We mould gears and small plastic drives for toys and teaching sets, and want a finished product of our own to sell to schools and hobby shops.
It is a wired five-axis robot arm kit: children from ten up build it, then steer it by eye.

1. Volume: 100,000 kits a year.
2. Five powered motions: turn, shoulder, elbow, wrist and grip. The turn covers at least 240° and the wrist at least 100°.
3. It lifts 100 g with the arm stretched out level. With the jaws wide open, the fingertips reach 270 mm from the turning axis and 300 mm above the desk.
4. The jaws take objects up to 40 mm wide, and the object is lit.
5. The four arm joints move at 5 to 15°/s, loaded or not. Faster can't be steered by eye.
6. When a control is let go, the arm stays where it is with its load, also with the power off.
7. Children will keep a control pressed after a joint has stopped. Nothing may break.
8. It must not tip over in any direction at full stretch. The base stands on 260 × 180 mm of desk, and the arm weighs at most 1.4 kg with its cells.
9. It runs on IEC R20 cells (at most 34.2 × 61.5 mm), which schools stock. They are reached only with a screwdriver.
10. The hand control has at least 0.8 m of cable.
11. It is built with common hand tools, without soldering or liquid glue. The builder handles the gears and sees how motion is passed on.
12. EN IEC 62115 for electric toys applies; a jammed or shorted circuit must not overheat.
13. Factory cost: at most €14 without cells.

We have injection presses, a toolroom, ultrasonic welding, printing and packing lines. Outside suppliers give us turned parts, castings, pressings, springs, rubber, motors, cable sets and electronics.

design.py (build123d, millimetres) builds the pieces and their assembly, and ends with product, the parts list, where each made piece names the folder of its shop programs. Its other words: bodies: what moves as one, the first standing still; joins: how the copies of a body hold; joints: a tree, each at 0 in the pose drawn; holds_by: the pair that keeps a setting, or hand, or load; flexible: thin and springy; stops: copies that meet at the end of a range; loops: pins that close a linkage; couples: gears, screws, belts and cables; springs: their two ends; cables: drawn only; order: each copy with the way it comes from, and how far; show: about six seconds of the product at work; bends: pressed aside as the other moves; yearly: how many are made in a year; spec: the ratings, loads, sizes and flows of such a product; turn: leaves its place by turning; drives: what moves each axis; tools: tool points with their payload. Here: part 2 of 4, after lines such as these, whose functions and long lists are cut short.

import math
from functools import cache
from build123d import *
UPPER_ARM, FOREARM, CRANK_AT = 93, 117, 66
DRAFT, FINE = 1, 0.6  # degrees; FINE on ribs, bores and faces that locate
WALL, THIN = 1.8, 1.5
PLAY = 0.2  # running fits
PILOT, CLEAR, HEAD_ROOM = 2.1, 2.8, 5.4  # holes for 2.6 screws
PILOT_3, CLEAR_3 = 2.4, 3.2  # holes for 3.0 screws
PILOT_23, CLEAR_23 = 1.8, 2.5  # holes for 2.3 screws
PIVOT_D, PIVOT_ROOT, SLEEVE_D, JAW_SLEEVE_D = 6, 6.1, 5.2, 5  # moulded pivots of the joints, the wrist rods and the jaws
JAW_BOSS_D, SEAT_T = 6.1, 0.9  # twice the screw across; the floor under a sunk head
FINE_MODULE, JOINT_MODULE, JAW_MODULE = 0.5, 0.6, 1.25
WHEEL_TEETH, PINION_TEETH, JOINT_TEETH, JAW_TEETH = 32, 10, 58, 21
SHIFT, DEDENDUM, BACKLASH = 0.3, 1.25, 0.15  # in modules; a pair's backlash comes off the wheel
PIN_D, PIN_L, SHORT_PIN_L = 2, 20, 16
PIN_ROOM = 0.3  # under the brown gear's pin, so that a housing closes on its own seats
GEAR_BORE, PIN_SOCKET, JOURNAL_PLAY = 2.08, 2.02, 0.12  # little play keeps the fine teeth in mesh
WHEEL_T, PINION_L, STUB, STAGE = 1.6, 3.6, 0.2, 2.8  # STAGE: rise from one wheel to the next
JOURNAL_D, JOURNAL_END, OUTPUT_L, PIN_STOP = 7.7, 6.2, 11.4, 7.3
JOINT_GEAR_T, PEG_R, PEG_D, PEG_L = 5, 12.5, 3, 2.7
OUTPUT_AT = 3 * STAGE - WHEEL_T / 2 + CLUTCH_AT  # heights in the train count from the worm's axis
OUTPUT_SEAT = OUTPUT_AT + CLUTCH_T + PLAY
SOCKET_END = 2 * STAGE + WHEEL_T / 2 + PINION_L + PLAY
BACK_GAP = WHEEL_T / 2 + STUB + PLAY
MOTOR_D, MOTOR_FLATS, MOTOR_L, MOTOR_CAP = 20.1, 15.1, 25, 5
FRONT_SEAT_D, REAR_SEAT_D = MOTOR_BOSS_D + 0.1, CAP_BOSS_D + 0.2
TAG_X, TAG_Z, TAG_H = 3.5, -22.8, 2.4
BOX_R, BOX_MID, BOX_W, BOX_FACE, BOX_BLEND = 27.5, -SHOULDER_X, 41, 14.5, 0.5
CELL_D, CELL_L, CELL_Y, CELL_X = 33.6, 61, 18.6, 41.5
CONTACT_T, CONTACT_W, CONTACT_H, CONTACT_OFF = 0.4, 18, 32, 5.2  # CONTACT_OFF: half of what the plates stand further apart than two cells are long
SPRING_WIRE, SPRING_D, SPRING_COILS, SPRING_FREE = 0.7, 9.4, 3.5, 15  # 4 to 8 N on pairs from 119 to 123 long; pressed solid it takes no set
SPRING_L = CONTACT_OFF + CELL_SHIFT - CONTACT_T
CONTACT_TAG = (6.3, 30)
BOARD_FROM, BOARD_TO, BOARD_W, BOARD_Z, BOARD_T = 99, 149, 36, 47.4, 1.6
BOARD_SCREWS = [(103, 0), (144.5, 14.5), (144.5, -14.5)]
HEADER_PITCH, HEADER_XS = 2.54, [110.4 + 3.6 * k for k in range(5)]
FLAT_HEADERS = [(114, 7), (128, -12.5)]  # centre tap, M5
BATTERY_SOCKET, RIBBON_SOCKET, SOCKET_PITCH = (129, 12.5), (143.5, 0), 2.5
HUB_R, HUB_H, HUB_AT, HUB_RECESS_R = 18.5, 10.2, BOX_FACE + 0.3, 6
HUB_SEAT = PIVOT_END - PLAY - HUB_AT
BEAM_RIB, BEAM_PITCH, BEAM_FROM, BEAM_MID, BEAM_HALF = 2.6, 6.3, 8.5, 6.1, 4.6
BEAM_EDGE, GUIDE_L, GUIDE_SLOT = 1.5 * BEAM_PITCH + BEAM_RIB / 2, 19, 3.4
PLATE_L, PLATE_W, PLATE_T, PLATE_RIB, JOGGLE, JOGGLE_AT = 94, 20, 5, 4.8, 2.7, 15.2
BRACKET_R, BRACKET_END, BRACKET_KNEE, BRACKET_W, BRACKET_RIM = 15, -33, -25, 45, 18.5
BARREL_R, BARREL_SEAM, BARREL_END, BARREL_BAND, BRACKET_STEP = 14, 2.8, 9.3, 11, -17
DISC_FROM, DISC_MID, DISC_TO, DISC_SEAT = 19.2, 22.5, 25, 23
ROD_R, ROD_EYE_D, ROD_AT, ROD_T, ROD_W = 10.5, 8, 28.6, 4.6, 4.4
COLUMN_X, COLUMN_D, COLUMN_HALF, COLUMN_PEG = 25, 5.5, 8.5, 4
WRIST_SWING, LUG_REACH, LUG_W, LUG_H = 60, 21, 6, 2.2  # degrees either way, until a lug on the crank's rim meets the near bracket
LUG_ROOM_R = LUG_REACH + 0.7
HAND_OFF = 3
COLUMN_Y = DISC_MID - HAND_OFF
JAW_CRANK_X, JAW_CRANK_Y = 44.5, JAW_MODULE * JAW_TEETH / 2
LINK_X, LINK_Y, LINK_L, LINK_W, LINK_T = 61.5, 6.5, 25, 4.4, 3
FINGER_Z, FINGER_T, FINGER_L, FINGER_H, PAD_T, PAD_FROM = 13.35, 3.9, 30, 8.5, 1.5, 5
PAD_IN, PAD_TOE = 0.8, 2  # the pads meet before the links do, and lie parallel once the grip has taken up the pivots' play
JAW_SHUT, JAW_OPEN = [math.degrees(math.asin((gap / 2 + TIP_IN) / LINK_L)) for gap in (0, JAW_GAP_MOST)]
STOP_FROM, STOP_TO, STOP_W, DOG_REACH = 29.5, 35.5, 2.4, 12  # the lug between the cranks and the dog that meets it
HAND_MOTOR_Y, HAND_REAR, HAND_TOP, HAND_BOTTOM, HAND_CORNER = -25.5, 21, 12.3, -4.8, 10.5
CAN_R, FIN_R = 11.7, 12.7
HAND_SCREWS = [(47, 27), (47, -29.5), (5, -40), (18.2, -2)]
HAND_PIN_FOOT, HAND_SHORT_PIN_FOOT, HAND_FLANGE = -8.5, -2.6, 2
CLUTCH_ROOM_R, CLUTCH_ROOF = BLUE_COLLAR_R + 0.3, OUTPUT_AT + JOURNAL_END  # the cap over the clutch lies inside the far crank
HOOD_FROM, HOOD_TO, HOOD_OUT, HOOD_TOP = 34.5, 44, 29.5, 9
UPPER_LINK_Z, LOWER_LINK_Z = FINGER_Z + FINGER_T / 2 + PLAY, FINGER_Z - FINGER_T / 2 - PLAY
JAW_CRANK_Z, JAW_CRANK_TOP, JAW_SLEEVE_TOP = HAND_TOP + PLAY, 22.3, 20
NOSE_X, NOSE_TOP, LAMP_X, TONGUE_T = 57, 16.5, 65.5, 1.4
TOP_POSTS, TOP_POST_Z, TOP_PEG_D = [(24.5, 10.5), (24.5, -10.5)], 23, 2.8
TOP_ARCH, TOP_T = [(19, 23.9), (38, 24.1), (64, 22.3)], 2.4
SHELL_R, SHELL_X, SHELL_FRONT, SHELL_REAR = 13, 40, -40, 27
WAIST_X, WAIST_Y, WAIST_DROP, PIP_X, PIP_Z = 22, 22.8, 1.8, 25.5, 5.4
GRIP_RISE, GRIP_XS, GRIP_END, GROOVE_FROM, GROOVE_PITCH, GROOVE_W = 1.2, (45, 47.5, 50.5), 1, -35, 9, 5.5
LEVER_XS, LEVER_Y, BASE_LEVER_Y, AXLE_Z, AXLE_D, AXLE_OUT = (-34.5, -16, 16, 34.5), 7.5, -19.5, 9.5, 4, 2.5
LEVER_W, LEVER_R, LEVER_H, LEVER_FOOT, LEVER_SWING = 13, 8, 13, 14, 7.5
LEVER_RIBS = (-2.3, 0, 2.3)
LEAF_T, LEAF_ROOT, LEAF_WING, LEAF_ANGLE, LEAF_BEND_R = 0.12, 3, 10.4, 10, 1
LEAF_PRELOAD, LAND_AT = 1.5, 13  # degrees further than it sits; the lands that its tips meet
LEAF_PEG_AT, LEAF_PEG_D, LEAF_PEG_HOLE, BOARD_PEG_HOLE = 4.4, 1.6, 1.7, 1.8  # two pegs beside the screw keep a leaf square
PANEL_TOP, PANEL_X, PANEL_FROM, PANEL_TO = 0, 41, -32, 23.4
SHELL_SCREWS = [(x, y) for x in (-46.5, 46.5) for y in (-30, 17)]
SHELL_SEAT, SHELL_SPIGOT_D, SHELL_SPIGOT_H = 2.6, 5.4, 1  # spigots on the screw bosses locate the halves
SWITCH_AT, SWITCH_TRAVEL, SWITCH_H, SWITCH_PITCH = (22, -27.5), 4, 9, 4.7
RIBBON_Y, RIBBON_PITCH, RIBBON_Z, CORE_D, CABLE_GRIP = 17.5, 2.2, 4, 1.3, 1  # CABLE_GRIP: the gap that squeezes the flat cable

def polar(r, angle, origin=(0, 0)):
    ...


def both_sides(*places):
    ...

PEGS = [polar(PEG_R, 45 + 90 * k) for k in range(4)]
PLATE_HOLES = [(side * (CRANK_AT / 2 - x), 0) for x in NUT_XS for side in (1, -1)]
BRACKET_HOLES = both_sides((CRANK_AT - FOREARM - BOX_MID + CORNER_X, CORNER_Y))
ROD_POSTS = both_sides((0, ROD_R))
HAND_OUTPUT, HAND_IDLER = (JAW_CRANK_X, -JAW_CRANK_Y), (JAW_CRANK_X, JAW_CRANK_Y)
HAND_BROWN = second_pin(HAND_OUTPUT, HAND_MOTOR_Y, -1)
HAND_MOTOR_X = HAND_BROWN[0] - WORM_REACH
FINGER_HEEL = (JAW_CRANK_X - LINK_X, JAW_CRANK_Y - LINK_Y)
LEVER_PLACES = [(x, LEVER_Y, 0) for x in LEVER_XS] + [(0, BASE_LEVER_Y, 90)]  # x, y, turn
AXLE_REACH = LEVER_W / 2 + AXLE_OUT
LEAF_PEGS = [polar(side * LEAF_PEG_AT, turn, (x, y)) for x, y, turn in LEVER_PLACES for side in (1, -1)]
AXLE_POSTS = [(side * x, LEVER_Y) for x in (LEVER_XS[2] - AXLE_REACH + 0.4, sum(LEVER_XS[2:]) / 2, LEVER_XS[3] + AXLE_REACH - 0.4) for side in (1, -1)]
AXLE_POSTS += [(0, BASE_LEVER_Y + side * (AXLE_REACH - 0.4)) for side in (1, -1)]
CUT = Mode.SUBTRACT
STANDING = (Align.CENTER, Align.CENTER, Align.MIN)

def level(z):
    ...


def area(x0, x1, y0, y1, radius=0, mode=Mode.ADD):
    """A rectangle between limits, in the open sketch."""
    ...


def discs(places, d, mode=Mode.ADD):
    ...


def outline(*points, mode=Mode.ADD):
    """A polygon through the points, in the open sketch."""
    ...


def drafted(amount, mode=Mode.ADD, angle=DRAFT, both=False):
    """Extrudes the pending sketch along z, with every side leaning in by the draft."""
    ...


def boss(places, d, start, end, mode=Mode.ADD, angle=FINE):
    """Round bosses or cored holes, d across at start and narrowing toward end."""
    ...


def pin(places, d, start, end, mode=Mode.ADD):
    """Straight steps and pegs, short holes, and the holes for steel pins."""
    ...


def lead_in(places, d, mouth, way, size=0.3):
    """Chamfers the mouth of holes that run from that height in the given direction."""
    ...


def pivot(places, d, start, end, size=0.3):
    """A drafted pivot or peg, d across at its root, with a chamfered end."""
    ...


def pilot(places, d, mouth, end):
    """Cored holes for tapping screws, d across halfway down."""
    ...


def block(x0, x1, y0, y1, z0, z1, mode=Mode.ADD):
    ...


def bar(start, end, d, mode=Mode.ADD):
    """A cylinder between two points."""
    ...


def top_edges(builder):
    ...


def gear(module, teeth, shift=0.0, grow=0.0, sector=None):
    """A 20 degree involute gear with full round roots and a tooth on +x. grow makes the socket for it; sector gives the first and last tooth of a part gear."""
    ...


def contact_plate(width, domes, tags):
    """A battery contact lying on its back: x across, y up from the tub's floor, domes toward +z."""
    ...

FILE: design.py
CONTACT_TAGS = [CONTACT_TAG, (-CONTACT_TAG[0], CONTACT_TAG[1])]
BRIDGE_W, BRIDGE_TAGS = 2 * CELL_Y + CONTACT_W, [(0, CONTACT_TAG[1])]


@cache
def make_cell_contact():
    return contact_plate(CONTACT_W, [0], CONTACT_TAGS)


@cache
def make_bridge_contact():
    return contact_plate(BRIDGE_W, [-CELL_Y, CELL_Y], BRIDGE_TAGS)


@cache
def make_cell_spring():
    with BuildPart() as part:
        pin([(0, 0)], SPRING_D, 0, SPRING_L)
        pin([(0, 0)], SPRING_D - 2 * SPRING_WIRE, 0, SPRING_L, CUT)
    return part.part


def row(place, count, pitch):
    """The pins of a connector, along y."""
    return [(place[0], place[1] + (k - (count - 1) / 2) * pitch) for k in range(count)]


HEADER_PLACES = [(x, 0) for x in HEADER_XS]


@cache
def make_base_board():
    with BuildPart() as part:
        with BuildSketch() as plan:
            area(BOARD_FROM, BOARD_TO, -BOARD_W / 2, BOARD_W / 2)
            chamfer(plan.vertices().group_by(Axis.X)[-1], 1.5)
            discs(BOARD_SCREWS, CLEAR, CUT)
            for place in HEADER_PLACES + FLAT_HEADERS:
                discs(row(place, 2, HEADER_PITCH), 1, CUT)
            discs(row(BATTERY_SOCKET, 2, SOCKET_PITCH), 1, CUT)
            discs(row(RIBBON_SOCKET, 8, HEADER_PITCH), 1, CUT)
        extrude(amount=BOARD_T)
    return part.part


# Upper arm, forearm and wrist


def hub_dome(sink=0.0):
    """The solid dome of a link hub or of the wrist crank; sink gives the floor of its grooves."""
    with BuildPart() as part:
        with BuildSketch(Plane.XZ):
            with BuildLine():
                Polyline((7.4, HUB_H - sink), (0, HUB_H - sink), (0, 0), (HUB_R, 0), (HUB_R - 0.05, 1.6))
                ThreePointArc((HUB_R - 0.05, 1.6), (14.3 - sink / 2, 7.2 - sink), (7.4, HUB_H - sink))
            make_face()
        revolve(axis=Axis.Z)
    return part.part


def hub_hollow(x):
    """Hollows a dome from its back, leaving the bearing and four sockets for the joint gear's pegs."""
    with BuildPart() as room:
        with BuildSketch(Plane.XZ):
            with BuildLine():
                Polyline((7.7, 8.1), (7.6, HUB_SEAT - THIN), (4.7, HUB_SEAT - THIN), (4.6, 0), (HUB_R - 1.7, 0), (HUB_R - 1.8, 1.1))
                ThreePointArc((HUB_R - 1.8, 1.1), (13, 5.7), (7.7, 8.1))
            make_face()
        revolve(axis=Axis.Z)
        with BuildSketch(level(HUB_H)):
            with PolarLocations(PEG_R + 3, 4, 45):
                SlotCenterToCenter(6, 5.6)
        drafted(-HUB_H, CUT, FINE)
    add(Pos(x, 0, 0) * room.part, mode=CUT)
    pin([(x + a, b) for a, b in PEGS], PEG_D + PLAY, 0, PEG_L + 0.3, CUT)
    boss([(x, 0)], 2 * HUB_RECESS_R + 0.1, HUB_H + 1, HUB_SEAT, CUT, DRAFT)
    lead_in([(x, 0)], 2 * HUB_RECESS_R, HUB_H, -1, 0.7)
    boss([(x, 0)], PIVOT_D + PLAY, 0, HUB_SEAT, CUT)
    lead_in([(x, 0)], PIVOT_D + PLAY, 0, 1)


def hub_grooves(width, pitch, start):
    """Three shallow grooves that run down a dome toward +x."""
    with BuildPart() as part:
        with BuildSketch(level(HUB_H + 1)):
            with Locations(*[(start + 6, y) for y in (-pitch, 0, pitch)]):
                SlotOverall(12, width)
        drafted(-HUB_H + 1.2, angle=2)
        add(hub_dome(0.6), mode=CUT)
    return part.part


@cache
def make_upper_link():
    ends, half, middle = [(0, 0), (UPPER_ARM, 0)], BEAM_EDGE, UPPER_ARM / 2
    with BuildPart() as part:
        with BuildSketch(level(BEAM_MID)):  # four rounded ribs on each face of a web
            with Locations(*[(middle, (k - 1.5) * BEAM_PITCH) for k in range(4)]):
                SlotOverall(UPPER_ARM - 2 * BEAM_FROM, BEAM_RIB)
        drafted(BEAM_HALF, both=True)
        fillet(top_edges(part), 0.6)
        block(BEAM_FROM + 2, UPPER_ARM - BEAM_FROM - 2, 1 - half, half - 1, BEAM_MID - 0.8, BEAM_MID + 0.8)
        with BuildSketch(level(BEAM_MID)):  # guide for the leads
            area(middle - GUIDE_L / 2, middle + GUIDE_L / 2, -half - GUIDE_SLOT - 1.4, -half + 2, 1)
            area(middle - GUIDE_L / 2 + WALL, middle + GUIDE_L / 2 - WALL, -half - GUIDE_SLOT - 0.1, -half - 0.1, mode=CUT)
        drafted(1.5, both=True)
        with BuildSketch(level(BEAM_MID)):  # the web runs down to the domes
            discs(ends, 2 * HUB_R + 1)
            area(BEAM_FROM + 3, UPPER_ARM - BEAM_FROM - 3, 0.6 - half, half - 0.6, mode=Mode.INTERSECT)
        drafted(-BEAM_MID)
        for x, outward in ((0, 180), (UPPER_ARM, 0)):
            add(Pos(x, 0, 0) * hub_dome())
            add(Pos(x, 0, 0) * Rot(0, 0, outward) * hub_grooves(2.8, BEAM_PITCH, 9.5), mode=CUT)
            hub_hollow(x)
    return part.part


@cache
def joggled(low, high):
    """The side view of a forearm plate between two heights: its middle drops in between the gearboxes."""
    line = [(-PLATE_L, 0), (-JOGGLE_AT - 3, 0), (-JOGGLE_AT, -JOGGLE), (JOGGLE_AT, -JOGGLE), (JOGGLE_AT + 3, 0), (PLATE_L, 0)]
    with BuildPart() as part:
        with BuildSketch(Plane.XZ):
            outline(*[(x, z + low) for x, z in line], *[(x, z + high) for x, z in line[::-1]])
        extrude(amount=2 * PLATE_W, both=True)
    return part.part


@cache
def make_forearm_plate():
    with BuildPart() as part:
        with BuildSketch(level(-JOGGLE)):  # three ribs; the middle one is broken for the screw heads
            with GridLocations(0, (PLATE_W - PLATE_RIB) / 2, 1, 3):
                RectangleRounded(PLATE_L, PLATE_RIB, 0.8)
            for x, _ in PLATE_HOLES:
                area(x - 3.2, x + 3.2, -3, 3, mode=CUT)
        drafted(PLATE_T + JOGGLE)
        add(joggled(0, PLATE_T - 0.6), mode=Mode.INTERSECT)
        with BuildPart():
            with BuildSketch(level(-JOGGLE)):
                Rectangle(PLATE_L - 1, PLATE_W - 2)
            drafted(PLATE_T)
            add(joggled(0, THIN), mode=Mode.INTERSECT)
        pin(PLATE_HOLES, CLEAR, 0, THIN, CUT)
    return part.part


@cache
def bracket_outline(inset=0.0):
    knee = (BRACKET_KNEE - inset * 0.2, BRACKET_W / 2 - inset)
    nose = polar(BRACKET_R - inset, math.degrees(math.atan2(knee[1], knee[0]) - math.acos((BRACKET_R - inset) / math.hypot(*knee))))
    with BuildSketch() as sketch:
        with BuildLine():
            upper = [nose, knee, (BRACKET_END + inset, knee[1])]
            Polyline(*upper, *[(x, -y) for x, y in upper[::-1]])
            ThreePointArc((nose[0], -nose[1]), (BRACKET_R - inset, 0), nose)
        make_face()
        discs([(CRANK_AT - FOREARM, 0)], 2 * (HUB_R + 1 + inset), CUT)
    return sketch.sketch


BRACKET_WEB, BRACKET_SEAT, FAR_BEARING = BOX_FACE + WALL, BOX_FACE + SEAT_T, 3.5


def lug_notches():
    """Room for the crank's lugs, about the crank's axis; the tongue between the two notches is the wrist's end stop."""
    with BuildSketch() as sketch:
        with Locations(Rot(0, 0, 90 - WRIST_SWING)):
            area(0, 2 * LUG_ROOM_R, -LUG_W / 2, LUG_ROOM_R)
        Circle(LUG_ROOM_R, mode=Mode.INTERSECT)
        mirror(about=Plane.XZ)
    return sketch.sketch


@cache
def make_near_bracket():
    crank = (CRANK_AT - FOREARM, 0)
    with BuildPart() as part:
        with BuildSketch(level(BOX_FACE)):
            add(bracket_outline())
            add(Pos(*crank) * lug_notches(), mode=CUT)
        drafted(BRACKET_RIM - BOX_FACE)
        with BuildSketch(level(BRACKET_RIM)):  # two panels between the rim and a middle rib
            add(bracket_outline(1.7))
            discs([crank], 2 * (LUG_ROOM_R + 1.7), CUT)
            Circle(BRACKET_R, mode=CUT)
            Rectangle(4 * BRACKET_END, 2.4, mode=CUT)
        extrude(amount=BRACKET_WEB - BRACKET_RIM, mode=CUT)
        pin([(0, 0)], 2 * BRACKET_R - 0.4, BRACKET_RIM, DISC_FROM - PLAY)
        boss([(0, 0)], 2 * BARREL_R + 0.8, BOX_FACE, BARREL_BAND, angle=DRAFT)  # near half of the barrel, with a band at its foot
        boss([(0, 0)], 2 * BARREL_R, BARREL_BAND, BARREL_SEAM, angle=DRAFT)
        boss([(0, 0)], 2 * BARREL_R - 3.4, BARREL_SEAM, DISC_FROM - PLAY - 2, CUT, DRAFT)
        pivot([(0, 0)], PIVOT_D, DISC_FROM - PLAY, DISC_SEAT + PLAY)
        pilot([(0, 0)], PILOT, DISC_SEAT + PLAY, BOX_FACE)
        pin(BRACKET_HOLES, HEAD_ROOM, BRACKET_SEAT, BRACKET_WEB, CUT)
        pin(BRACKET_HOLES, CLEAR, BOX_FACE, BRACKET_SEAT, CUT)
    return part.part


@cache
def make_far_bracket():
    inner = BARREL_END - 2.3
    with BuildPart() as part:
        with BuildSketch(level(BOX_FACE)):  # foot on the gearbox lid
            add(bracket_outline())
            area(BRACKET_STEP, BRACKET_R, -BRACKET_W, BRACKET_W, mode=CUT)
        drafted(BRACKET_RIM - BOX_FACE)
        with BuildSketch(level(BRACKET_RIM)):
            add(bracket_outline(1.7))
            area(BRACKET_STEP - 1.7, BRACKET_R, -BRACKET_W, BRACKET_W, mode=CUT)
            Rectangle(4 * BRACKET_END, 2.4, mode=CUT)
        extrude(amount=BRACKET_WEB - BRACKET_RIM, mode=CUT)
        with BuildPart():  # it steps in to clear the gripper's motor
            with BuildSketch(Plane.XZ):
                outline((BRACKET_STEP - 1.9, BOX_FACE), (BRACKET_STEP - 1.7, inner), (BRACKET_R + 1, inner), (BRACKET_R + 1, BARREL_END), (BRACKET_STEP + 0.15, BARREL_END), (BRACKET_STEP, BOX_FACE))
            extrude(amount=BRACKET_W, both=True)
            with BuildSketch(level(BOX_FACE)):
                add(bracket_outline())
            drafted(inner - BOX_FACE, Mode.INTERSECT, FINE)
        boss([(0, 0)], 2 * BARREL_R, inner, 0.05 - BARREL_SEAM)  # far half of the barrel
        with BuildSketch(level(-BARREL_SEAM)):
            Circle(BARREL_R - 1.75)
        drafted(inner + BARREL_SEAM, CUT, FINE)
        boss([(0, 0)], PIVOT_D + 3.6, inner, FAR_BEARING)
        boss([(0, 0)], PIVOT_ROOT + PLAY, BARREL_END, FAR_BEARING, CUT)
        lead_in([(0, 0)], PIVOT_ROOT + PLAY, BARREL_END, -1, 0.5)
        pin(BRACKET_HOLES, HEAD_ROOM, BRACKET_SEAT, BRACKET_WEB, CUT)
        pin(BRACKET_HOLES, CLEAR, BOX_FACE, BRACKET_SEAT, CUT)
    return part.part


def rod_posts(foot, datum):
    """The two posts that the wrist rods turn on; datum is the height of the piece's origin."""
    boss(ROD_POSTS, ROD_EYE_D + 0.2, foot, ROD_AT - 0.1 - datum)
    pivot(ROD_POSTS, SLEEVE_D, ROD_AT - 0.1 - datum, ROD_AT + ROD_T + 0.1 - datum)
    pilot(ROD_POSTS, PILOT, ROD_AT + ROD_T + 0.1 - datum, ROD_AT - 4 - datum)


@cache
def make_wrist_crank():
    with BuildPart() as part:
        add(hub_dome())
        with BuildSketch():  # two stop lugs, in line with the posts
            Rectangle(LUG_W, 2 * LUG_REACH)
        drafted(LUG_H)
        for outward in (0, 180):
            add(Rot(0, 0, outward) * hub_grooves(2, 3.8, 9.8), mode=CUT)
        rod_posts(6, HUB_AT)
        hub_hollow(0)
    return part.part


@cache
def make_wrist_disc():
    with BuildPart() as part:
        with BuildSketch(level(DISC_MID)):  # disc, and the arm that carries the gripper
            Circle(BRACKET_R)
            area(0, COLUMN_X, 0.6 - COLUMN_HALF, COLUMN_HALF - 0.6)
            area(BRACKET_R + 1.5, COLUMN_X - 3.5, -3.5, 3.5, mode=CUT)
        drafted(DISC_TO - DISC_MID, both=True)
        pin([(0, 0)], 2 * BRACKET_R - 0.2, DISC_MID - 2, DISC_FROM)
        bar((COLUMN_X, -COLUMN_HALF, DISC_MID), (COLUMN_X, COLUMN_HALF, DISC_MID), COLUMN_D)
        bar((COLUMN_X, -COLUMN_HALF - 2.6, DISC_MID), (COLUMN_X, 0, DISC_MID), COLUMN_PEG)
        with BuildSketch(level(DISC_TO)):  # four panels between the spokes
            Circle(BRACKET_R - 2)
            Rectangle(2 * BRACKET_R, 3.4, mode=CUT)
            Rectangle(3.4, 2 * BRACKET_R, mode=CUT)
            Circle(5.6, mode=CUT)
            discs(ROD_POSTS, ROD_EYE_D + 0.4, CUT)
        extrude(amount=DISC_SEAT - DISC_TO, mode=CUT)
        with BuildSketch(level(DISC_FROM)):
            Circle(BRACKET_R - 2)
            Circle(5, mode=CUT)
        extrude(amount=2, mode=CUT)
        rod_posts(DISC_TO, 0)
        pin([(0, 0)], 8, DISC_SEAT, DISC_TO, CUT)
        boss([(0, 0)], PIVOT_D + PLAY, DISC_FROM, DISC_SEAT, CUT)
        lead_in([(0, 0)], PIVOT_D + PLAY, DISC_FROM, 1)
        bar((COLUMN_X, COLUMN_HALF - 9.5, DISC_MID), (COLUMN_X, COLUMN_HALF, DISC_MID), PILOT, CUT)
    return part.part


@cache
def make_wrist_rod():
    length = FOREARM - CRANK_AT
    eyes = [(0, 0), (length, 0)]
    with BuildPart() as part:
        with BuildSketch():
            discs(eyes, ROD_EYE_D)
        drafted(ROD_T / 2, both=True)
        with BuildSketch():
            area(0, length, -ROD_W / 2, ROD_W / 2)
        drafted(ROD_T / 2 - 0.6, both=True)
        for way in (1, -1):
            with BuildSketch(level(way * (ROD_T / 2 - 0.6))):
                with Locations((length / 2, 0)):
                    SlotOverall(length - ROD_EYE_D - 2, 2)
            extrude(amount=-way * 0.7, mode=CUT)
        pin(eyes, SLEEVE_D + PLAY, -ROD_T, ROD_T, CUT)
    return part.part


# Gripper


@cache
def hand_outline(inset=0.0):
    near, far = JAW_CRANK_Y + HAND_CORNER - inset, HAND_MOTOR_Y - 0.5 + inset
    with BuildSketch() as sketch:
        area(HAND_REAR + inset, JAW_CRANK_X + HAND_CORNER - inset, far, near)
        fillet(sketch.vertices().group_by(Axis.X)[-1], HAND_CORNER - inset)
        area(0, COLUMN_X + 7 + inset, COLUMN_Y - 4.6 - inset, 40, mode=CUT)  # room for the wrist disc's column
        discs([(JAW_CRANK_X + HAND_CORNER + 5, 0)], 13 + 2 * inset, CUT)
    return sketch.sketch


CAN_REAR, IDLER_FOOT = HAND_MOTOR_X - MOTOR_L, 2.5


def half_round(profile, way, mode=Mode.ADD):
    """Half a turned shape about the motor's axis, above or below the parting."""
    with BuildSketch() as section:
        outline(*[(x, HAND_MOTOR_Y + r) for x, r in profile])
    revolve(section.sketch, Axis((0, HAND_MOTOR_Y, 0), (way, 0, 0)), 180, mode=mode)


def hand_shell(depth):
    """What the two halves of the gripper's housing share: gear room, finned motor barrel, pivot peg and screw tabs."""
    way, front = math.copysign(1, depth), HAND_MOTOR_X
    fins = [point for k in range(6) for x in [CAN_REAR + 5 + 3 * k] for point in ((x, CAN_R), (x + 0.2, FIN_R), (x + 1.4, FIN_R), (x + 1.6, CAN_R))]
    rear, nose = [(CAN_REAR - 2.5, 0), (CAN_REAR - 2.5, 2), (CAN_REAR - 1.6, CAN_R)], [(front + 1.8, CAN_R), (front + 2.4, 5.2), (front + 17.6, 5.2), (front + 18.1, 2), (front + 18.1, 0)]
    with BuildPart() as part:
        half_round([*rear, (CAN_REAR - 0.6, FIN_R), (CAN_REAR + 3.2, FIN_R), (CAN_REAR + 3.4, CAN_R), *fins, *nose], way)
        with BuildSketch(level(way * (FIN_R + 1))):  # flutes cross the rear band
            with Locations((CAN_REAR + 1, HAND_MOTOR_Y)):
                with GridLocations(0, 3.2, 1, 5):
                    Rectangle(6, 1.6)
        drafted(-way * 5, CUT, 3)
        half_round(rear + nose, way)
        with BuildSketch(level(way * (FIN_R + 1))):  # a flat lane runs through the fins
            area(CAN_REAR + 4.2, front - 2.5, HAND_MOTOR_Y - 2.2, HAND_MOTOR_Y + 2.2)
        drafted(way * (CAN_R - FIN_R - 1.3), CUT, 3)
        with BuildSketch():
            add(hand_outline())
        drafted(depth)
        for d, reach, ease in ((PIVOT_D, -HAND_OFF - 4, 0.6), (10, -HAND_OFF - BARREL_END - PLAY, 0.12)):  # peg and collar for the far bracket
            with BuildSketch():
                outline((0, HAND_MOTOR_Y + 5), (d / 2, HAND_MOTOR_Y + 5), (d / 2, reach - ease), (2.4, reach), (0, reach))
            revolve(axis=Axis((0, 0, 0), (0, -way, 0)), revolution_arc=180)
        with BuildSketch():
            for x, y in HAND_SCREWS[:2]:
                side = math.copysign(1, y)
                outline((x - 10, y - side * 6), (x - 9, y + side * 3.2), (x + 4, y + side * 3.2), (x + 5, y - side * 9))
            for place, turn in zip(HAND_SCREWS[2:], (90, 0)):
                with Locations(Location(place, turn) * Pos(2.5, 0)):
                    SlotCenterToCenter(5, 6)
        drafted(way * HAND_FLANGE)
        with BuildSketch():
            add(hand_outline(THIN))
        drafted(depth - way * THIN, CUT)
        with BuildSketch():  # wall between motor and gears
            area(front, front + 2.2, HAND_MOTOR_Y - 6, HAND_MOTOR_Y + CAN_R - 0.6)
        drafted(way * min(abs(depth) - 0.5, 9))
        half_round([(CAN_REAR - 0.25, 0), (CAN_REAR - 0.25, 2), (CAN_REAR - 0.05, CAN_R - THIN), (front + 0.05, CAN_R - THIN), (front + 0.25, 2), (front + 0.25, 0)], way, CUT)
        half_round([(front + 2.35, 0), (front + 2.35, 2), (front + 2.5, 3.7), (front + 16.2, 3.7), (front + 16.5, 2), (front + 16.5, 0)], way, CUT)
        bar((front - 1, HAND_MOTOR_Y, 0), (front + 3, HAND_MOTOR_Y, 0), FRONT_SEAT_D, CUT)
        bar((CAN_REAR - 3, HAND_MOTOR_Y, 0), (CAN_REAR + 1, HAND_MOTOR_Y, 0), REAR_SEAT_D, CUT)
        for x in (front - 4, front - 13):  # ribs on the motor's flats
            block(x, x + 1.2, HAND_MOTOR_Y - 6.6, HAND_MOTOR_Y + 6.6, way * (MOTOR_FLATS / 2 + 0.05), way * 9.2)
            block(x, x + 1.2, HAND_MOTOR_Y - 4.6, HAND_MOTOR_Y + 4.6, way * 9.2, way * 10.4)
    return part.part


def sleeve_hole(place, mouth, root, end):
    """The hole of a jaw pivot: its screw passes clear through the thin sleeve, and cuts its thread in the boss beyond."""
    boss([place], CLEAR_3 - 0.1, mouth, root, CUT)
    pilot([place], PILOT_3, root, end)


def column_lug(under, top):
    """A lug that reaches over one end of the wrist disc's column."""
    with BuildPart() as part:
        with BuildSketch():
            with Locations((COLUMN_X + 1, COLUMN_Y - 4)):
                Rectangle(8, 4)
            discs([(COLUMN_X, COLUMN_Y)], 10)
        drafted(top)
        with BuildSketch():
            area(COLUMN_X - 8, COLUMN_X + 6.5, COLUMN_Y - 3.2, COLUMN_Y + 8)
        drafted(under, CUT)
    return part.part


@cache
def make_gripper_top():
    ceiling, eyes, side = HAND_TOP - THIN, both_sides((LINK_X, LINK_Y)), JAW_CRANK_Y + HAND_CORNER
    with BuildPart() as part:
        add(hand_shell(HAND_TOP))
        add(column_lug(COLUMN_HALF + PLAY, 13))
        with BuildSketch(level(HAND_TOP)):  # a rounded rib runs from the top plate's post out onto the lug
            SlotCenterPoint((COLUMN_X, (TOP_POSTS[0][1] + COLUMN_Y) / 2), (COLUMN_X, COLUMN_Y), 5.4)
            area(COLUMN_X, 2 * COLUMN_X, 0, 2 * COLUMN_Y, mode=Mode.INTERSECT)
        revolve(axis=Axis((COLUMN_X, 0, HAND_TOP), (0, -1, 0)), revolution_arc=180)
        with BuildSketch(level(COLUMN_HALF + PLAY)):  # open seat for the column's peg
            with Locations((COLUMN_X, COLUMN_Y + 4)):
                SlotCenterToCenter(8, COLUMN_PEG + 0.1, rotation=90)
        extrude(amount=2.7, mode=CUT)
        boss(HAND_SCREWS, 5.5, HAND_FLANGE, 5)
        block(HAND_SCREWS[3][0], HAND_REAR + 0.5, HAND_SCREWS[3][1] - 2.5, HAND_SCREWS[3][1] + 2.5, HAND_FLANGE, 4.9)
        with BuildSketch():  # an open hood with three ridges stands on the near tab
            area(HOOD_FROM, HOOD_TO, side - 1, HOOD_OUT)
        drafted(HOOD_TOP)
        for k in range(3):
            bar((HOOD_FROM + 0.5, side + 1.2 + 1.7 * k, HOOD_TOP), (HOOD_TO - 0.5, side + 1.2 + 1.7 * k, HOOD_TOP), 1.2)
        with BuildSketch():
            area(HOOD_FROM + THIN, HOOD_TO - THIN, side + 0.2, HOOD_OUT + 1)
        drafted(HOOD_TOP - THIN, CUT)
        with BuildSketch(level(HAND_TOP)):  # nose
            discs([(NOSE_X, 0)], 5.4)
            area(NOSE_X, LINK_X - 0.5, -2, 2)
        drafted(-HAND_TOP, angle=FINE)
        with BuildSketch():
            area(NOSE_X - 4.2, NOSE_X - 1, -2.1, 2.1)
        drafted(HAND_TOP, angle=FINE)
        with BuildSketch(level(HAND_TOP)):
            discs([(NOSE_X, 0)], 5.1)
            area(NOSE_X, LINK_X - 0.7, -1.8, 1.8)
        drafted(NOSE_TOP - HAND_TOP, angle=FINE)
        with BuildSketch(level(FINGER_Z - FINGER_T / 2)):  # eyes for the guide links
            discs(eyes, 7.4)
            outline((NOSE_X - 1, -2), (LINK_X - 2, -LINK_Y - 2), (LINK_X - 0.6, -LINK_Y), (LINK_X - 0.6, LINK_Y), (LINK_X - 2, LINK_Y + 2), (NOSE_X - 1, 2))
        drafted(FINGER_T)
        boss(eyes, JAW_SLEEVE_D + PLAY + 0.1, NOSE_TOP, FINGER_Z - FINGER_T / 2, CUT)
        pivot([HAND_IDLER], JAW_SLEEVE_D, HAND_TOP, JAW_SLEEVE_TOP)
        boss([HAND_IDLER], JAW_BOSS_D + 0.2, ceiling, IDLER_FOOT)
        sleeve_hole(HAND_IDLER, JAW_SLEEVE_TOP, HAND_TOP, IDLER_FOOT)
        pin([HAND_OUTPUT], 2 * (CLUTCH_ROOM_R + THIN), HAND_TOP, CLUTCH_ROOF)
        pin([HAND_OUTPUT], 2 * CLUTCH_ROOM_R, ceiling, OUTPUT_SEAT, CUT)
        pin([HAND_OUTPUT], JOURNAL_D + JOURNAL_PLAY, OUTPUT_SEAT, CLUTCH_ROOF, CUT)
        lead_in([HAND_OUTPUT], JOURNAL_D + JOURNAL_PLAY, OUTPUT_SEAT, 1)
        with BuildSketch(level(HAND_TOP)):  # the far crank's dog meets this lug with the jaws wide open
            area(STOP_FROM, STOP_TO, -STOP_W / 2, STOP_W / 2)
        extrude(amount=UPPER_LINK_Z - 0.3 - HAND_TOP)
        boss([HAND_BROWN], 4.1, ceiling, SOCKET_END)
        pin([HAND_BROWN], PIN_SOCKET, 0, HAND_PIN_FOOT + PIN_L, CUT)
        boss(TOP_POSTS, 5.6, HAND_TOP, TOP_POST_Z)
        boss(TOP_POSTS, TOP_PEG_D - 0.09, TOP_POST_Z, ceiling + 1, CUT)
        boss([(NOSE_X, 0)], TOP_PEG_D - 0.115, NOSE_TOP, NOSE_TOP - 7, CUT)
        boss([(NOSE_X, 0)], 2.4, 0, 8, CUT)
        pilot(HAND_SCREWS, PILOT_23, 5, 0)
    return part.part


HAND_LUG_SEAT = -COLUMN_HALF - 2.4
LEAD_WINDOW = (HAND_MOTOR_X + TAG_Z - 1.6, HAND_MOTOR_X + TAG_Z + 2, HAND_MOTOR_Y - 5, HAND_MOTOR_Y + 5)

@cache
def make_gripper_bottom():
    floor = HAND_BOTTOM + THIN
    with BuildPart() as part:
        add(hand_shell(HAND_BOTTOM))
        add(column_lug(-COLUMN_HALF, HAND_LUG_SEAT))
        pin([(COLUMN_X, COLUMN_Y)], CLEAR, -COLUMN_HALF, HAND_LUG_SEAT, CUT)
        boss([HAND_IDLER], 14, HAND_BOTTOM, HAND_BOTTOM - 2, angle=10)
        boss([HAND_IDLER], 10.6, floor, floor - 2, CUT, 10)
        boss([HAND_BROWN], 5.2, HAND_BOTTOM, HAND_PIN_FOOT - 1.2)
        pin([HAND_BROWN], 4.6, floor, -BACK_GAP)
        boss([HAND_OUTPUT], 4.1, floor, STAGE - BACK_GAP)
        pin([HAND_BROWN], PIN_SOCKET, HAND_PIN_FOOT - PIN_ROOM, 0, CUT)
        pin([HAND_OUTPUT], PIN_SOCKET, HAND_SHORT_PIN_FOOT, STAGE, CUT)
        lead_in([HAND_BROWN], PIN_SOCKET, -BACK_GAP, -1)
        lead_in([HAND_OUTPUT], PIN_SOCKET, STAGE - BACK_GAP, -1)
        pin(HAND_SCREWS, CLEAR_23, -HAND_FLANGE, 0, CUT)
        block(*LEAD_WINDOW, -8, -FIN_R - 1, CUT)
    return part.part


def jaw_crank(side):
    """A fluted cone with its sector of teeth and its arm along x; side is 1 for the near crank."""
    root = JAW_MODULE * (JAW_TEETH / 2 - DEDENDUM)
    with BuildPart() as part:
        with BuildSketch(level(JAW_CRANK_Z)):
            add(gear(JAW_MODULE, JAW_TEETH, sector=(-6, 1) if side > 0 else (-1, 6)), rotation=-90 if side > 0 else 90 - 180 / JAW_TEETH)
        extrude(amount=UPPER_LINK_Z - 0.1 - JAW_CRANK_Z)
        with Locations((0, 0, UPPER_LINK_Z - 0.1)):
            Cone(root - 0.1, 6.6, JAW_CRANK_TOP - UPPER_LINK_Z + 0.1, align=STANDING)
        with BuildPart(mode=CUT):  # flutes
            with BuildSketch(level(JAW_CRANK_TOP)):
                with PolarLocations(9.4, 10, 18):
                    Rectangle(4, 1.8)
            drafted(UPPER_LINK_Z + 1 - JAW_CRANK_TOP, angle=2)
            with Locations((0, 0, UPPER_LINK_Z - 0.1)):
                Cone(root - 0.8, 5.9, JAW_CRANK_TOP - UPPER_LINK_Z + 0.1, align=STANDING, mode=CUT)
        with BuildSketch(level(UPPER_LINK_Z)):
            area(7, LINK_L, -LINK_W / 2 - 0.1, LINK_W / 2 + 0.1)
            discs([(LINK_L, 0)], 7.6)
        drafted(LINK_T)
        with BuildSketch(level(UPPER_LINK_Z + LINK_T)):
            with Locations((LINK_L - 9, 0)):
                SlotOverall(7.5, 2)
        extrude(amount=-1, mode=CUT)
        with BuildSketch(Plane.XZ):  # cored from below
            outline((6, JAW_CRANK_Z), (root - 1.6, JAW_CRANK_Z), (root - 1.8, UPPER_LINK_Z - 0.6), (6.1, JAW_CRANK_TOP - 2.6))
        revolve(axis=Axis.Z, mode=CUT)
    return part.part


JAW_SEAT = OUTPUT_AT + OUTPUT_L + 1.3


@cache
def make_near_jaw_crank():
    with BuildPart() as part:
        add(jaw_crank(1))
        pin([(0, 0)], 8.6, JAW_SLEEVE_TOP - PLAY, JAW_CRANK_TOP, CUT)
        pin([(0, 0), (LINK_L, 0)], JAW_SLEEVE_D + PLAY, JAW_CRANK_Z, JAW_CRANK_TOP, CUT)
        lead_in([(0, 0)], JAW_SLEEVE_D + PLAY, JAW_CRANK_Z, 1)
    return part.part


@cache
def make_far_jaw_crank():
    face = JAW_CRANK_Y - STOP_W / 2
    with BuildPart() as part:
        add(jaw_crank(-1))
        with BuildSketch(level(JAW_CRANK_Z)):  # the dog's face lies along the lug when the jaws are wide open
            with BuildSketch(mode=Mode.PRIVATE) as dog:
                outline((-7.5, face), (-DOG_REACH, face), (-DOG_REACH, face - 2), (-10, 3.5), (-7.5, 7.5))
            add(dog.sketch, rotation=JAW_OPEN)
        extrude(amount=UPPER_LINK_Z - 0.1 - JAW_CRANK_Z)
        pivot([(LINK_L, 0)], JAW_BOSS_D, UPPER_LINK_Z + LINK_T, 25.2, 0.9)
        pivot([(LINK_L, 0)], JAW_SLEEVE_D, UPPER_LINK_Z, LOWER_LINK_Z)
        sleeve_hole((LINK_L, 0), LOWER_LINK_Z, UPPER_LINK_Z, LOWER_LINK_Z + 12)
        pin([(0, 0)], 8.6, JAW_SEAT, JAW_CRANK_TOP, CUT)
        pin([(0, 0)], 2 * (CLUTCH_ROOM_R + THIN + 0.4), JAW_CRANK_Z, CLUTCH_ROOF + PLAY, CUT)
        with BuildSketch(level(OUTPUT_AT + JOURNAL_END)):  # the output pinion is its spline
            add(gear(JOINT_MODULE, PINION_TEETH, SHIFT, 0.08))
        drafted(OUTPUT_L - JOURNAL_END, CUT, FINE)
        pin([(0, 0)], 4.4, JAW_CRANK_Z, OUTPUT_AT + OUTPUT_L + PLAY, CUT)  # room for the pinion's gate mark
        pin([(0, 0)], CLEAR_23, JAW_CRANK_Z, JAW_SEAT, CUT)
    return part.part


LINK_EYES, LINK_SEAT = [(0, 0), (LINK_L, 0)], UPPER_LINK_Z + 1.1


def link_groove(face, way):
    with BuildSketch(level(face)) as groove:
        with Locations((LINK_L / 2 - 0.3, 0)):
            RectangleRounded(LINK_L - 10, LINK_W - 2.2, 0.9)
    extrude(groove.sketch, amount=way * 0.7, mode=CUT)


def guide_link(start, way):
    with BuildPart() as part:
        with BuildSketch(level(start)):
            area(0, LINK_L, -LINK_W / 2, LINK_W / 2)
            discs(LINK_EYES[:1], 7.2)
            discs(LINK_EYES[1:], 8.4)
        drafted(way * LINK_T)
        link_groove(start + way * LINK_T, -way)
    return part.part


@cache
def make_upper_jaw_link():
    with BuildPart() as part:
        add(guide_link(UPPER_LINK_Z, 1))
        pin(LINK_EYES[1:], 6.2, LINK_SEAT, UPPER_LINK_Z + LINK_T, CUT)
        pin(LINK_EYES, CLEAR_3, UPPER_LINK_Z, UPPER_LINK_Z + LINK_T, CUT)
    return part.part


@cache
def make_lower_jaw_link():
    with BuildPart() as part:
        add(guide_link(LOWER_LINK_Z, -1))
        link_groove(LOWER_LINK_Z, -1)
        pivot(LINK_EYES, JAW_SLEEVE_D, LOWER_LINK_Z, UPPER_LINK_Z)
        for eye, end in zip(LINK_EYES, (1, 3.9)):
            pivot([eye], JAW_BOSS_D, LOWER_LINK_Z - LINK_T, end, 0.9)
            sleeve_hole(eye, UPPER_LINK_Z, LOWER_LINK_Z + 0.4, end + 1)
    return part.part


def pad_wall(x):
    """Where the face that carries the near finger's pad lies, at that distance along the finger."""
    return PAD_T - LINK_Y - PAD_IN - (x - PAD_FROM) * math.tan(math.radians(PAD_TOE))


def finger(side):
    """Origin on the guide link's pivot; side is 1 for the near finger, whose pad faces -y."""
    heel = FINGER_HEEL[0], side * FINGER_HEEL[1]
    face, back = lambda x, out: (x, side * (pad_wall(x) + out)), lambda x: (x, side * (3 - (x - PAD_FROM) * 0.24))
    with BuildPart() as part:
        with BuildSketch(level(FINGER_Z)):
            SlotCenterPoint((heel[0] / 2, heel[1] / 2), (0, 0), 6.6)
            discs([(0, 0)], 8)
            discs([heel], 7.4)
            outline((0, side * 3.6), back(PAD_FROM + 1), face(PAD_FROM + 1, 1), (0, -side * 3))
        drafted(FINGER_T / 2, both=True)
        with BuildSketch(level(FINGER_Z)) as web:  # web of the jaw, rounded at the tip
            outline(back(PAD_FROM), back(FINGER_L), face(FINGER_L, 1), face(PAD_FROM, 1))
            fillet(web.vertices().sort_by_distance(back(FINGER_L))[0], 1.8)
        drafted(1.5, both=True)
        with BuildSketch(level(FINGER_Z)):  # the wall that carries the pad
            outline(face(PAD_FROM, 0), face(FINGER_L + 0.1, 0), face(FINGER_L + 0.1, 1.6), face(PAD_FROM, 1.6))
        drafted(FINGER_H / 2, angle=FINE, both=True)
        for k in range(8):  # serrations, bevelled toward the jaw's back
            x = PAD_FROM + 2 + 2.65 * k
            (_, foot), (_, edge) = face(x, 1), back(x + 1)
            corners = [(foot, 3.5), (edge - side * 1.6, 3.5), (edge + side * 0.3, 1.6)]
            with BuildSketch(Plane.YZ.offset(x)):
                outline(*[(y, FINGER_Z + z) for y, z in corners], *[(y, FINGER_Z - z) for y, z in corners[::-1]])
            extrude(amount=1.4, dir=(1, 0, 0))
        with BuildSketch(level(FINGER_Z + FINGER_T / 2)):
            with Locations(Location((heel[0] / 2, heel[1] / 2), math.degrees(math.atan2(heel[1], heel[0])))):
                RectangleRounded(5.5, 3.6, 0.6)
        extrude(amount=-0.5, mode=CUT)
        pin([(0, 0)], JAW_SLEEVE_D + PLAY, 0, JAW_CRANK_TOP, CUT)
    return part.part


HEEL_SEAT = UPPER_LINK_Z + LINK_T + PLAY


@cache
def make_near_finger():
    with BuildPart() as part:
        add(finger(1))
        pivot([FINGER_HEEL], JAW_SLEEVE_D, FINGER_Z + FINGER_T / 2, HEEL_SEAT)
        pivot([FINGER_HEEL], JAW_BOSS_D, FINGER_Z - FINGER_T / 2, 4.6, 0.9)
        sleeve_hole(FINGER_HEEL, HEEL_SEAT, FINGER_Z + FINGER_T / 2, HEEL_SEAT - 12)
    return part.part


@cache
def make_far_finger():
    with BuildPart() as part:
        add(finger(-1))
        pin([(FINGER_HEEL[0], -FINGER_HEEL[1])], JAW_SLEEVE_D + PLAY, 0, JAW_CRANK_TOP, CUT)
    return part.part


PAD_L, PAD_W, PAD_MID = FINGER_L - PAD_FROM - 0.5, FINGER_H - 0.5, (PAD_FROM + FINGER_L) / 2


@cache
def make_finger_pad():
    with BuildPart() as part:
        with BuildSketch():
            RectangleRounded(PAD_L, PAD_W, 0.8)
        extrude(amount=PAD_T)
    return part.part


LAMP_L, LAMP_BORE, KEY_L, KEY_W = 6.5, 4.92, 2, 1.2


def lamp_bore():
    """Six flats grip the lamp; its flange and the nose behind its legs keep it from sliding."""
    with BuildPart() as part:
        with BuildSketch(Plane.YZ.offset(LAMP_X + 1)):
            with Locations((0, FINGER_Z)):
                RegularPolygon(LAMP_BORE / 2, 6, major_radius=False)
        extrude(amount=LAMP_L)
    return part.part


@cache
def make_lamp_holder():
    with BuildPart() as part:
        with BuildSketch(Plane.YZ.offset(LAMP_X + 1)):
            with Locations((0, FINGER_Z)):
                RegularPolygon(3.95, 10)
        extrude(amount=LAMP_L)
        with BuildSketch(level(NOSE_TOP)):  # tongue, trapped and keyed under the top plate's front post
            discs([(NOSE_X, 0)], 6.6)
            area(NOSE_X, LAMP_X + 3, -1.2, 1.2)
            discs([(NOSE_X, 0)], TOP_PEG_D + 0.1, CUT)
            area(NOSE_X - KEY_L - 0.1, NOSE_X, -KEY_W / 2 - 0.04, KEY_W / 2 + 0.04, mode=CUT)
        extrude(amount=TONGUE_T)
        add(lamp_bore(), mode=CUT)
    return part.part


@cache
def arch(low, high):
    """The side view of the top plate between two heights above its underside."""
    with BuildPart() as part:
        with BuildSketch(Plane.XZ):
            with BuildLine():
                under, over = [ThreePointArc(*[(x, z + rise) for x, z in TOP_ARCH]) for rise in (low, high)]
                Line(under @ 0, over @ 0)
                Line(under @ 1, over @ 1)
            make_face()
        extrude(amount=40, both=True)
    return part.part


def crush_pegs(places, start, end):
    """Six-sided pegs: only their corners are tight in the round holes, and they crush without splitting the posts."""
    with BuildPart() as pegs:
        pivot(places, TOP_PEG_D, start, end)
        with BuildSketch(level(start)):
            with Locations(*places):
                RegularPolygon(TOP_PEG_D / 2 - 0.12, 6, major_radius=False)
        drafted(end - start, Mode.INTERSECT, FINE)
    return pegs.part


@cache
def make_top_plate():
    rear, front = TOP_ARCH[0][0] + 1, TOP_ARCH[-1][0] - 1
    with BuildPart() as part:
        with BuildSketch(level(JAW_SLEEVE_TOP)) as plan:
            with BuildLine():
                for side in (1, -1):
                    ThreePointArc((rear, side * 15), ((rear + front) / 2, side * 13.7), (front, side * 9))
                Line((rear, 15), (rear, -15))
                Line((front, 9), (front, -9))
            make_face()
            fillet(plan.vertices(), 3.2)
        drafted(8)
        add(arch(0, TOP_T), mode=Mode.INTERSECT)
        fillet(part.faces().sort_by(Axis.Z)[-1].edges(), 0.9)
        with BuildPart(mode=CUT):  # groove and two moulded slotted heads
            with BuildSketch(level(JAW_SLEEVE_TOP)):
                area(42, 57, -0.6, 0.6)
                discs(TOP_POSTS, 5.4)
                discs(TOP_POSTS, 4.4, CUT)
                with Locations(*TOP_POSTS):
                    Rectangle(5, 1, rotation=30)
            extrude(amount=10)
            add(arch(TOP_T - 0.5, TOP_T + 1), mode=Mode.INTERSECT)
        boss(TOP_POSTS, 4.6, TOP_ARCH[0][1] + 1, TOP_POST_Z)
        add(crush_pegs(TOP_POSTS, TOP_POST_Z, TOP_POST_Z - 5))
        boss([(NOSE_X, 0)], 4.4, TOP_ARCH[-1][1] + 1.5, NOSE_TOP + TONGUE_T)
        add(crush_pegs([(NOSE_X, 0)], NOSE_TOP + TONGUE_T, NOSE_TOP - 4))
        block(NOSE_X - KEY_L, NOSE_X, -KEY_W / 2, KEY_W / 2, NOSE_TOP + 0.1, NOSE_TOP + TONGUE_T + 2)
    return part.part


# Controller


BAND_XS, BAND_W, CABLE_NOTCH, PANEL_FACE = (-4.2, 0, 4.2), 2.8, 6, SHELL_REAR - 1
SHELL_TOP = SHELL_R + GRIP_RISE


def half_body(inset, front, rear):
    """The upper half of the round-ended body, inset from its skin, with drafted end faces."""
    with BuildPart() as part:
        with BuildSketch(Plane.XZ):
            SlotCenterToCenter(2 * SHELL_X, 2 * (SHELL_R - inset))
        extrude(amount=-2 * SHELL_FRONT, both=True)
        with BuildSketch():
            area(-80, 80, front, rear)
        drafted(SHELL_TOP + 1, Mode.INTERSECT)
        with BuildSketch(Plane.XZ.offset(inset - WAIST_Y)):  # the rear edge steps down between the round ends
            slope = [(WAIST_X + inset / 2, SHELL_R - WAIST_DROP - inset), (WAIST_X + 6 + inset / 2, SHELL_R + WAIST_DROP - inset)]
            outline(*slope, *[(-x, z) for x, z in slope[::-1]])
        extrude(amount=-10, mode=CUT)
    return part.part


def mid_wall():
    """All that lies inside the middle of the shell's wall, or below the seam: bosses are trimmed to it."""
    with BuildPart() as part:
        add(half_body(WALL / 2, SHELL_FRONT + WALL / 2, PANEL_FACE - WALL / 2))
        block(-60, 60, SHELL_FRONT, SHELL_REAR, -AXLE_Z, 0)
    return part.part


def band_ribs(y0, z0, z1):
    """Three ribs that run round the controller's waist."""
    with BuildSketch(level(z0)) as ribs:
        for x in BAND_XS:
            area(x - BAND_W / 2, x + BAND_W / 2, y0, SHELL_REAR + 1)
    extrude(ribs.sketch, amount=z1 - z0)


def raised(plan, rise):
    """Lifts the body's skin inside that plan, at both ends."""
    with BuildPart() as part:
        with BuildSketch():
            add(plan)
        drafted(SHELL_TOP + 1)
        with BuildSketch(Plane.XZ):
            SlotCenterToCenter(2 * SHELL_X, 2 * (SHELL_R + rise))
        extrude(amount=-2 * SHELL_FRONT, both=True, mode=Mode.INTERSECT)
        mirror(about=Plane.YZ)
    return part.part


@cache
def controller_shell():
    """Half of the controller's body, from the seam up."""
    front, rear, out = SHELL_FRONT + 0.3, SHELL_REAR - 0.3, SHELL_X + SHELL_TOP + 2
    with BuildPart() as part:
        add(half_body(0, SHELL_FRONT, SHELL_REAR))
        with BuildSketch(mode=Mode.PRIVATE) as frame:  # a grip at each end, running into a rim at the front corner
            outline((WAIST_X + 2, front), (out, front), (out, rear), (GRIP_XS[2], rear), (GRIP_XS[2], GRIP_END), (GRIP_XS[0], GRIP_END), (GRIP_XS[0], front + 2.6), (WAIST_X + 2, front + 2.6))
            area(GRIP_XS[1], out, GROOVE_FROM, GROOVE_FROM + 3 * GROOVE_PITCH + GROOVE_W, mode=CUT)
        add(raised(frame.sketch, GRIP_RISE))
        with BuildSketch(mode=Mode.PRIVATE) as ribs:  # three ribs part it into four grooves
            for k in range(3):
                area(GRIP_XS[1] - 1, out, GROOVE_FROM + k * GROOVE_PITCH + GROOVE_W, GROOVE_FROM + (k + 1) * GROOVE_PITCH)
        add(raised(ribs.sketch, GRIP_RISE - 0.2))
        with BuildPart(mode=CUT):  # sunken rear face
            add(half_body(1.6, 0, SHELL_REAR + 1))
            block(-out, out, 0, PANEL_FACE, 0, SHELL_TOP, CUT)
        for x in (-PIP_X, PIP_X):
            bar((x, PANEL_FACE - 0.5, PIP_Z), (x, PANEL_FACE + 0.6, PIP_Z), 1.4)
        band_ribs(BASE_LEVER_Y + 4, SHELL_R - WAIST_DROP - 0.5, SHELL_TOP)
        band_ribs(PANEL_FACE - 1, 0, SHELL_R)
        add(half_body(WALL, SHELL_FRONT + WALL, PANEL_FACE - WALL), mode=CUT)
    return part.part


SLOT_L, SLOT_W = 2 * LEVER_R + 0.8, LEVER_W + 0.6
SWITCH_SLOT = (SWITCH_TRAVEL + 5, 4)


def controller_slots():
    """The openings for the five levers and for the lamp switch."""
    with BuildPart() as part:
        with BuildSketch():
            with Locations(*[Location((x, y), turn) for x, y, turn in LEVER_PLACES]):
                Rectangle(SLOT_W + 0.3, SLOT_L + 0.3)
            with Locations(SWITCH_AT):
                Rectangle(*SWITCH_SLOT)
        drafted(SHELL_TOP + 3, angle=FINE)
    return part.part


@cache
def make_controller_top():
    reach, skin, mouth = LEVER_XS[-1] + AXLE_REACH, SHELL_R - WALL, AXLE_Z - AXLE_D / 2 - 0.1
    axles = [((-reach, LEVER_Y, AXLE_Z), (reach, LEVER_Y, AXLE_Z)), ((0, BASE_LEVER_Y - AXLE_REACH, AXLE_Z), (0, BASE_LEVER_Y + AXLE_REACH, AXLE_Z))]
    with BuildPart() as part:
        add(controller_shell())
        with BuildSketch(Plane((0, LEVER_Y, skin + 0.4))):  # bead along the row of levers
            SlotCenterToCenter(2 * reach - 4, 8.6)
            Rectangle(4 * reach, 8.6, align=(Align.CENTER, Align.MIN), mode=Mode.INTERSECT)
        revolve(axis=Axis((0, LEVER_Y, skin + 0.4), (1, 0, 0)), revolution_arc=180)
        for start, end in axles:  # channels in which the axles turn
            middle, length, turn = (Vector(start) + Vector(end)) / 2, math.dist(start, end), 90 * (start[0] == end[0])
            with BuildSketch(level(skin + 0.2)):
                with Locations(Location((middle.X, middle.Y), turn)):
                    SlotCenterToCenter(length - 3, 7.6)
            drafted(mouth - skin - 0.2)
            with BuildSketch(level(AXLE_Z)):
                with Locations(Location((middle.X, middle.Y), turn)):
                    Rectangle(length + 0.4, AXLE_D + PLAY)
            extrude(amount=-AXLE_D, mode=CUT)
            with BuildSketch(level(mouth)):  # lead-in
                with Locations(Location((middle.X, middle.Y), turn)):
                    Rectangle(length + 1.6, AXLE_D + PLAY + 1.2)
            drafted(0.6, CUT, 45)
            way = (Vector(end) - Vector(start)).normalized() * 0.2
            bar(Vector(start) - way, Vector(end) + way, AXLE_D + PLAY, CUT)
        add(controller_slots(), mode=CUT)
        with BuildPart():
            boss(SHELL_SCREWS, 6.6, SHELL_TOP, 0)
            add(mid_wall(), mode=Mode.INTERSECT)
        pivot(SHELL_SCREWS, SHELL_SPIGOT_D, 0, -SHELL_SPIGOT_H)
        pilot(SHELL_SCREWS, PILOT_3, -SHELL_SPIGOT_H, 8.6)
        with BuildSketch():  # notch for the flat cable
            area(-CABLE_NOTCH, CABLE_NOTCH, PANEL_FACE - 3, SHELL_REAR + 2)
        extrude(amount=RIBBON_Z + CABLE_GRIP / 2, mode=CUT)
    return part.part


PANEL_Z = PANEL_TOP - BOARD_T


@cache
def make_controller_bottom():
    """It lies turned over: z runs from the seam down to the table."""
    skin = SHELL_R - WALL
    with BuildPart() as part:
        add(controller_shell())
        with BuildPart():
            boss(SHELL_SCREWS, 9.4, SHELL_TOP, 0)
            boss(AXLE_POSTS, 3.9, SHELL_R, AXLE_D / 2 + 0.1 - AXLE_Z)  # posts that close the lever bearings
            boss([(x, y) for x, y, _ in LEVER_PLACES], 6.2, SHELL_R, -PANEL_Z)
            with BuildSketch(level(SHELL_TOP)):  # ribs that carry the board under the contact pads
                for y in (LEVER_Y - LAND_AT, LEVER_Y + LAND_AT):
                    for side in (1, -1):
                        area(side * 11, side * (PANEL_X - 2), y - 0.7, y + 0.7)
                with Locations(*[Location((x, y), turn) for x, y, turn in LEVER_PLACES]):  # and under the pegs
                    SlotCenterToCenter(2 * LEAF_PEG_AT + 0.6, LEAF_PEG_D + 0.5)
            drafted(-PANEL_Z - SHELL_TOP, angle=FINE)
            add(mid_wall(), mode=Mode.INTERSECT)
        pivot(LEAF_PEGS, LEAF_PEG_D, -PANEL_Z, -PANEL_TOP - 0.9)
        pilot([(x, y) for x, y, _ in LEVER_PLACES], PILOT_3, 0, skin + 0.7)
        boss(SHELL_SCREWS, 6.4, SHELL_TOP + 1, SHELL_SEAT, CUT)
        pin(SHELL_SCREWS, CLEAR_3, 0, SHELL_SEAT, CUT)
        pin(SHELL_SCREWS, SHELL_SPIGOT_D + PLAY, 0, SHELL_SPIGOT_H + 0.1, CUT)
        with BuildSketch():  # tongue that grips the cable
            area(0.15 - CABLE_NOTCH, CABLE_NOTCH - 0.15, PANEL_FACE - WALL + 0.05, PANEL_FACE)
        drafted(CABLE_GRIP / 2 - RIBBON_Z, angle=FINE)
    return part.part


FOOT_Z = PANEL_TOP + LEAF_T + LEAF_WING * math.sin(math.radians(LEAF_ANGLE)) - AXLE_Z  # below the axle


def lever_body():
    """Origin on the axle, which lies along x; the handle points along y, and it rocks toward z."""
    fin, gap = 2, (LEVER_W - 8) / 3
    with BuildPart() as part:
        for k in range(4):  # barrel of four fins; the outer two reach down to the contact leaf
            x = (k - 1.5) * (fin + gap)
            with BuildPart():
                with BuildSketch(Plane.YZ):
                    Circle(LEVER_R)
                    area(-LEVER_R, -5.5, -LEVER_R, LEVER_R, mode=CUT)
                    outline((-3, 0), (-3, -LEVER_R + 1), (-5.5, -6.4), (-5.7, 0), (-5.5, 6.4), (-3, LEVER_R - 1))
                    if k in (0, 3):
                        outline((-3, -LEVER_R + 1), (FOOT_Z + 1.4, -LEVER_FOOT), (FOOT_Z, -LEVER_FOOT), (FOOT_Z - 0.2, 0), (FOOT_Z, LEVER_FOOT), (FOOT_Z + 1.4, LEVER_FOOT), (-3, LEVER_R - 1))
                extrude(amount=LEVER_W, both=True)
                with BuildSketch():
                    area(x - fin / 2, x + fin / 2, -20, 20)
                drafted(LEVER_FOOT + 1, Mode.INTERSECT, FINE, both=True)
        block(0.5 - LEVER_W / 2, LEVER_W / 2 - 0.5, -5.4, LEVER_R - 0.8, -1, 1)
        bar((-AXLE_REACH, 0, 0), (AXLE_REACH, 0, 0), AXLE_D)
        with BuildSketch():
            outline((-3.4, 4), (3.4, 4), (3.1, LEVER_H - 1), (-3.1, LEVER_H - 1))
        drafted(1, both=True, angle=8)
        for x in LEVER_RIBS:  # three ribs flare from the stem down to the barrel
            with BuildPart():
                with BuildSketch(Plane.YZ):
                    outline((4.5, -4.2), (LEVER_R, -2.6), (LEVER_H - 1.2, -1.7), (LEVER_H - 1.2, 1.7), (LEVER_R, 2.6), (4.5, 4.2))
                extrude(amount=LEVER_W, both=True)
                with BuildSketch():
                    area(x - 0.65, x + 0.65, 0, 20)
                drafted(5, Mode.INTERSECT, FINE, both=True)
    return part.part


@cache
def make_lever():
    with BuildPart() as part:
        add(lever_body())
        with BuildPart() as handle:
            bar((-LEVER_W / 2, LEVER_H, 0), (LEVER_W / 2, LEVER_H, 0), 5.4)
            fillet(handle.edges().filter_by(GeomType.CIRCLE), 1.4)
        with Locations(*[Pos(x, LEVER_H, 0) * Rot(0, 90, 0) for x in LEVER_RIBS]):  # the ribs run on round the handle
            Torus(2.4, 0.6)
    return part.part


@cache
def make_base_lever():
    with BuildPart() as part:
        add(lever_body())
        with BuildSketch() as button:
            outline((0, LEVER_H - 3.6), (LEVER_W / 2, LEVER_H - 2.2), (LEVER_W / 2, LEVER_H - 0.2), (2, LEVER_H + 0.6), (0, LEVER_H + 0.6))
            fillet(button.vertices().group_by(Axis.X)[-1], 0.9)
        revolve(axis=Axis.Y)
        with BuildSketch(Plane.XY.offset(-2.6)):  # three ridges for the thumb
            discs([(x, LEVER_H + 0.3) for x in LEVER_RIBS], 1.3)
        extrude(amount=5.2)
    return part.part
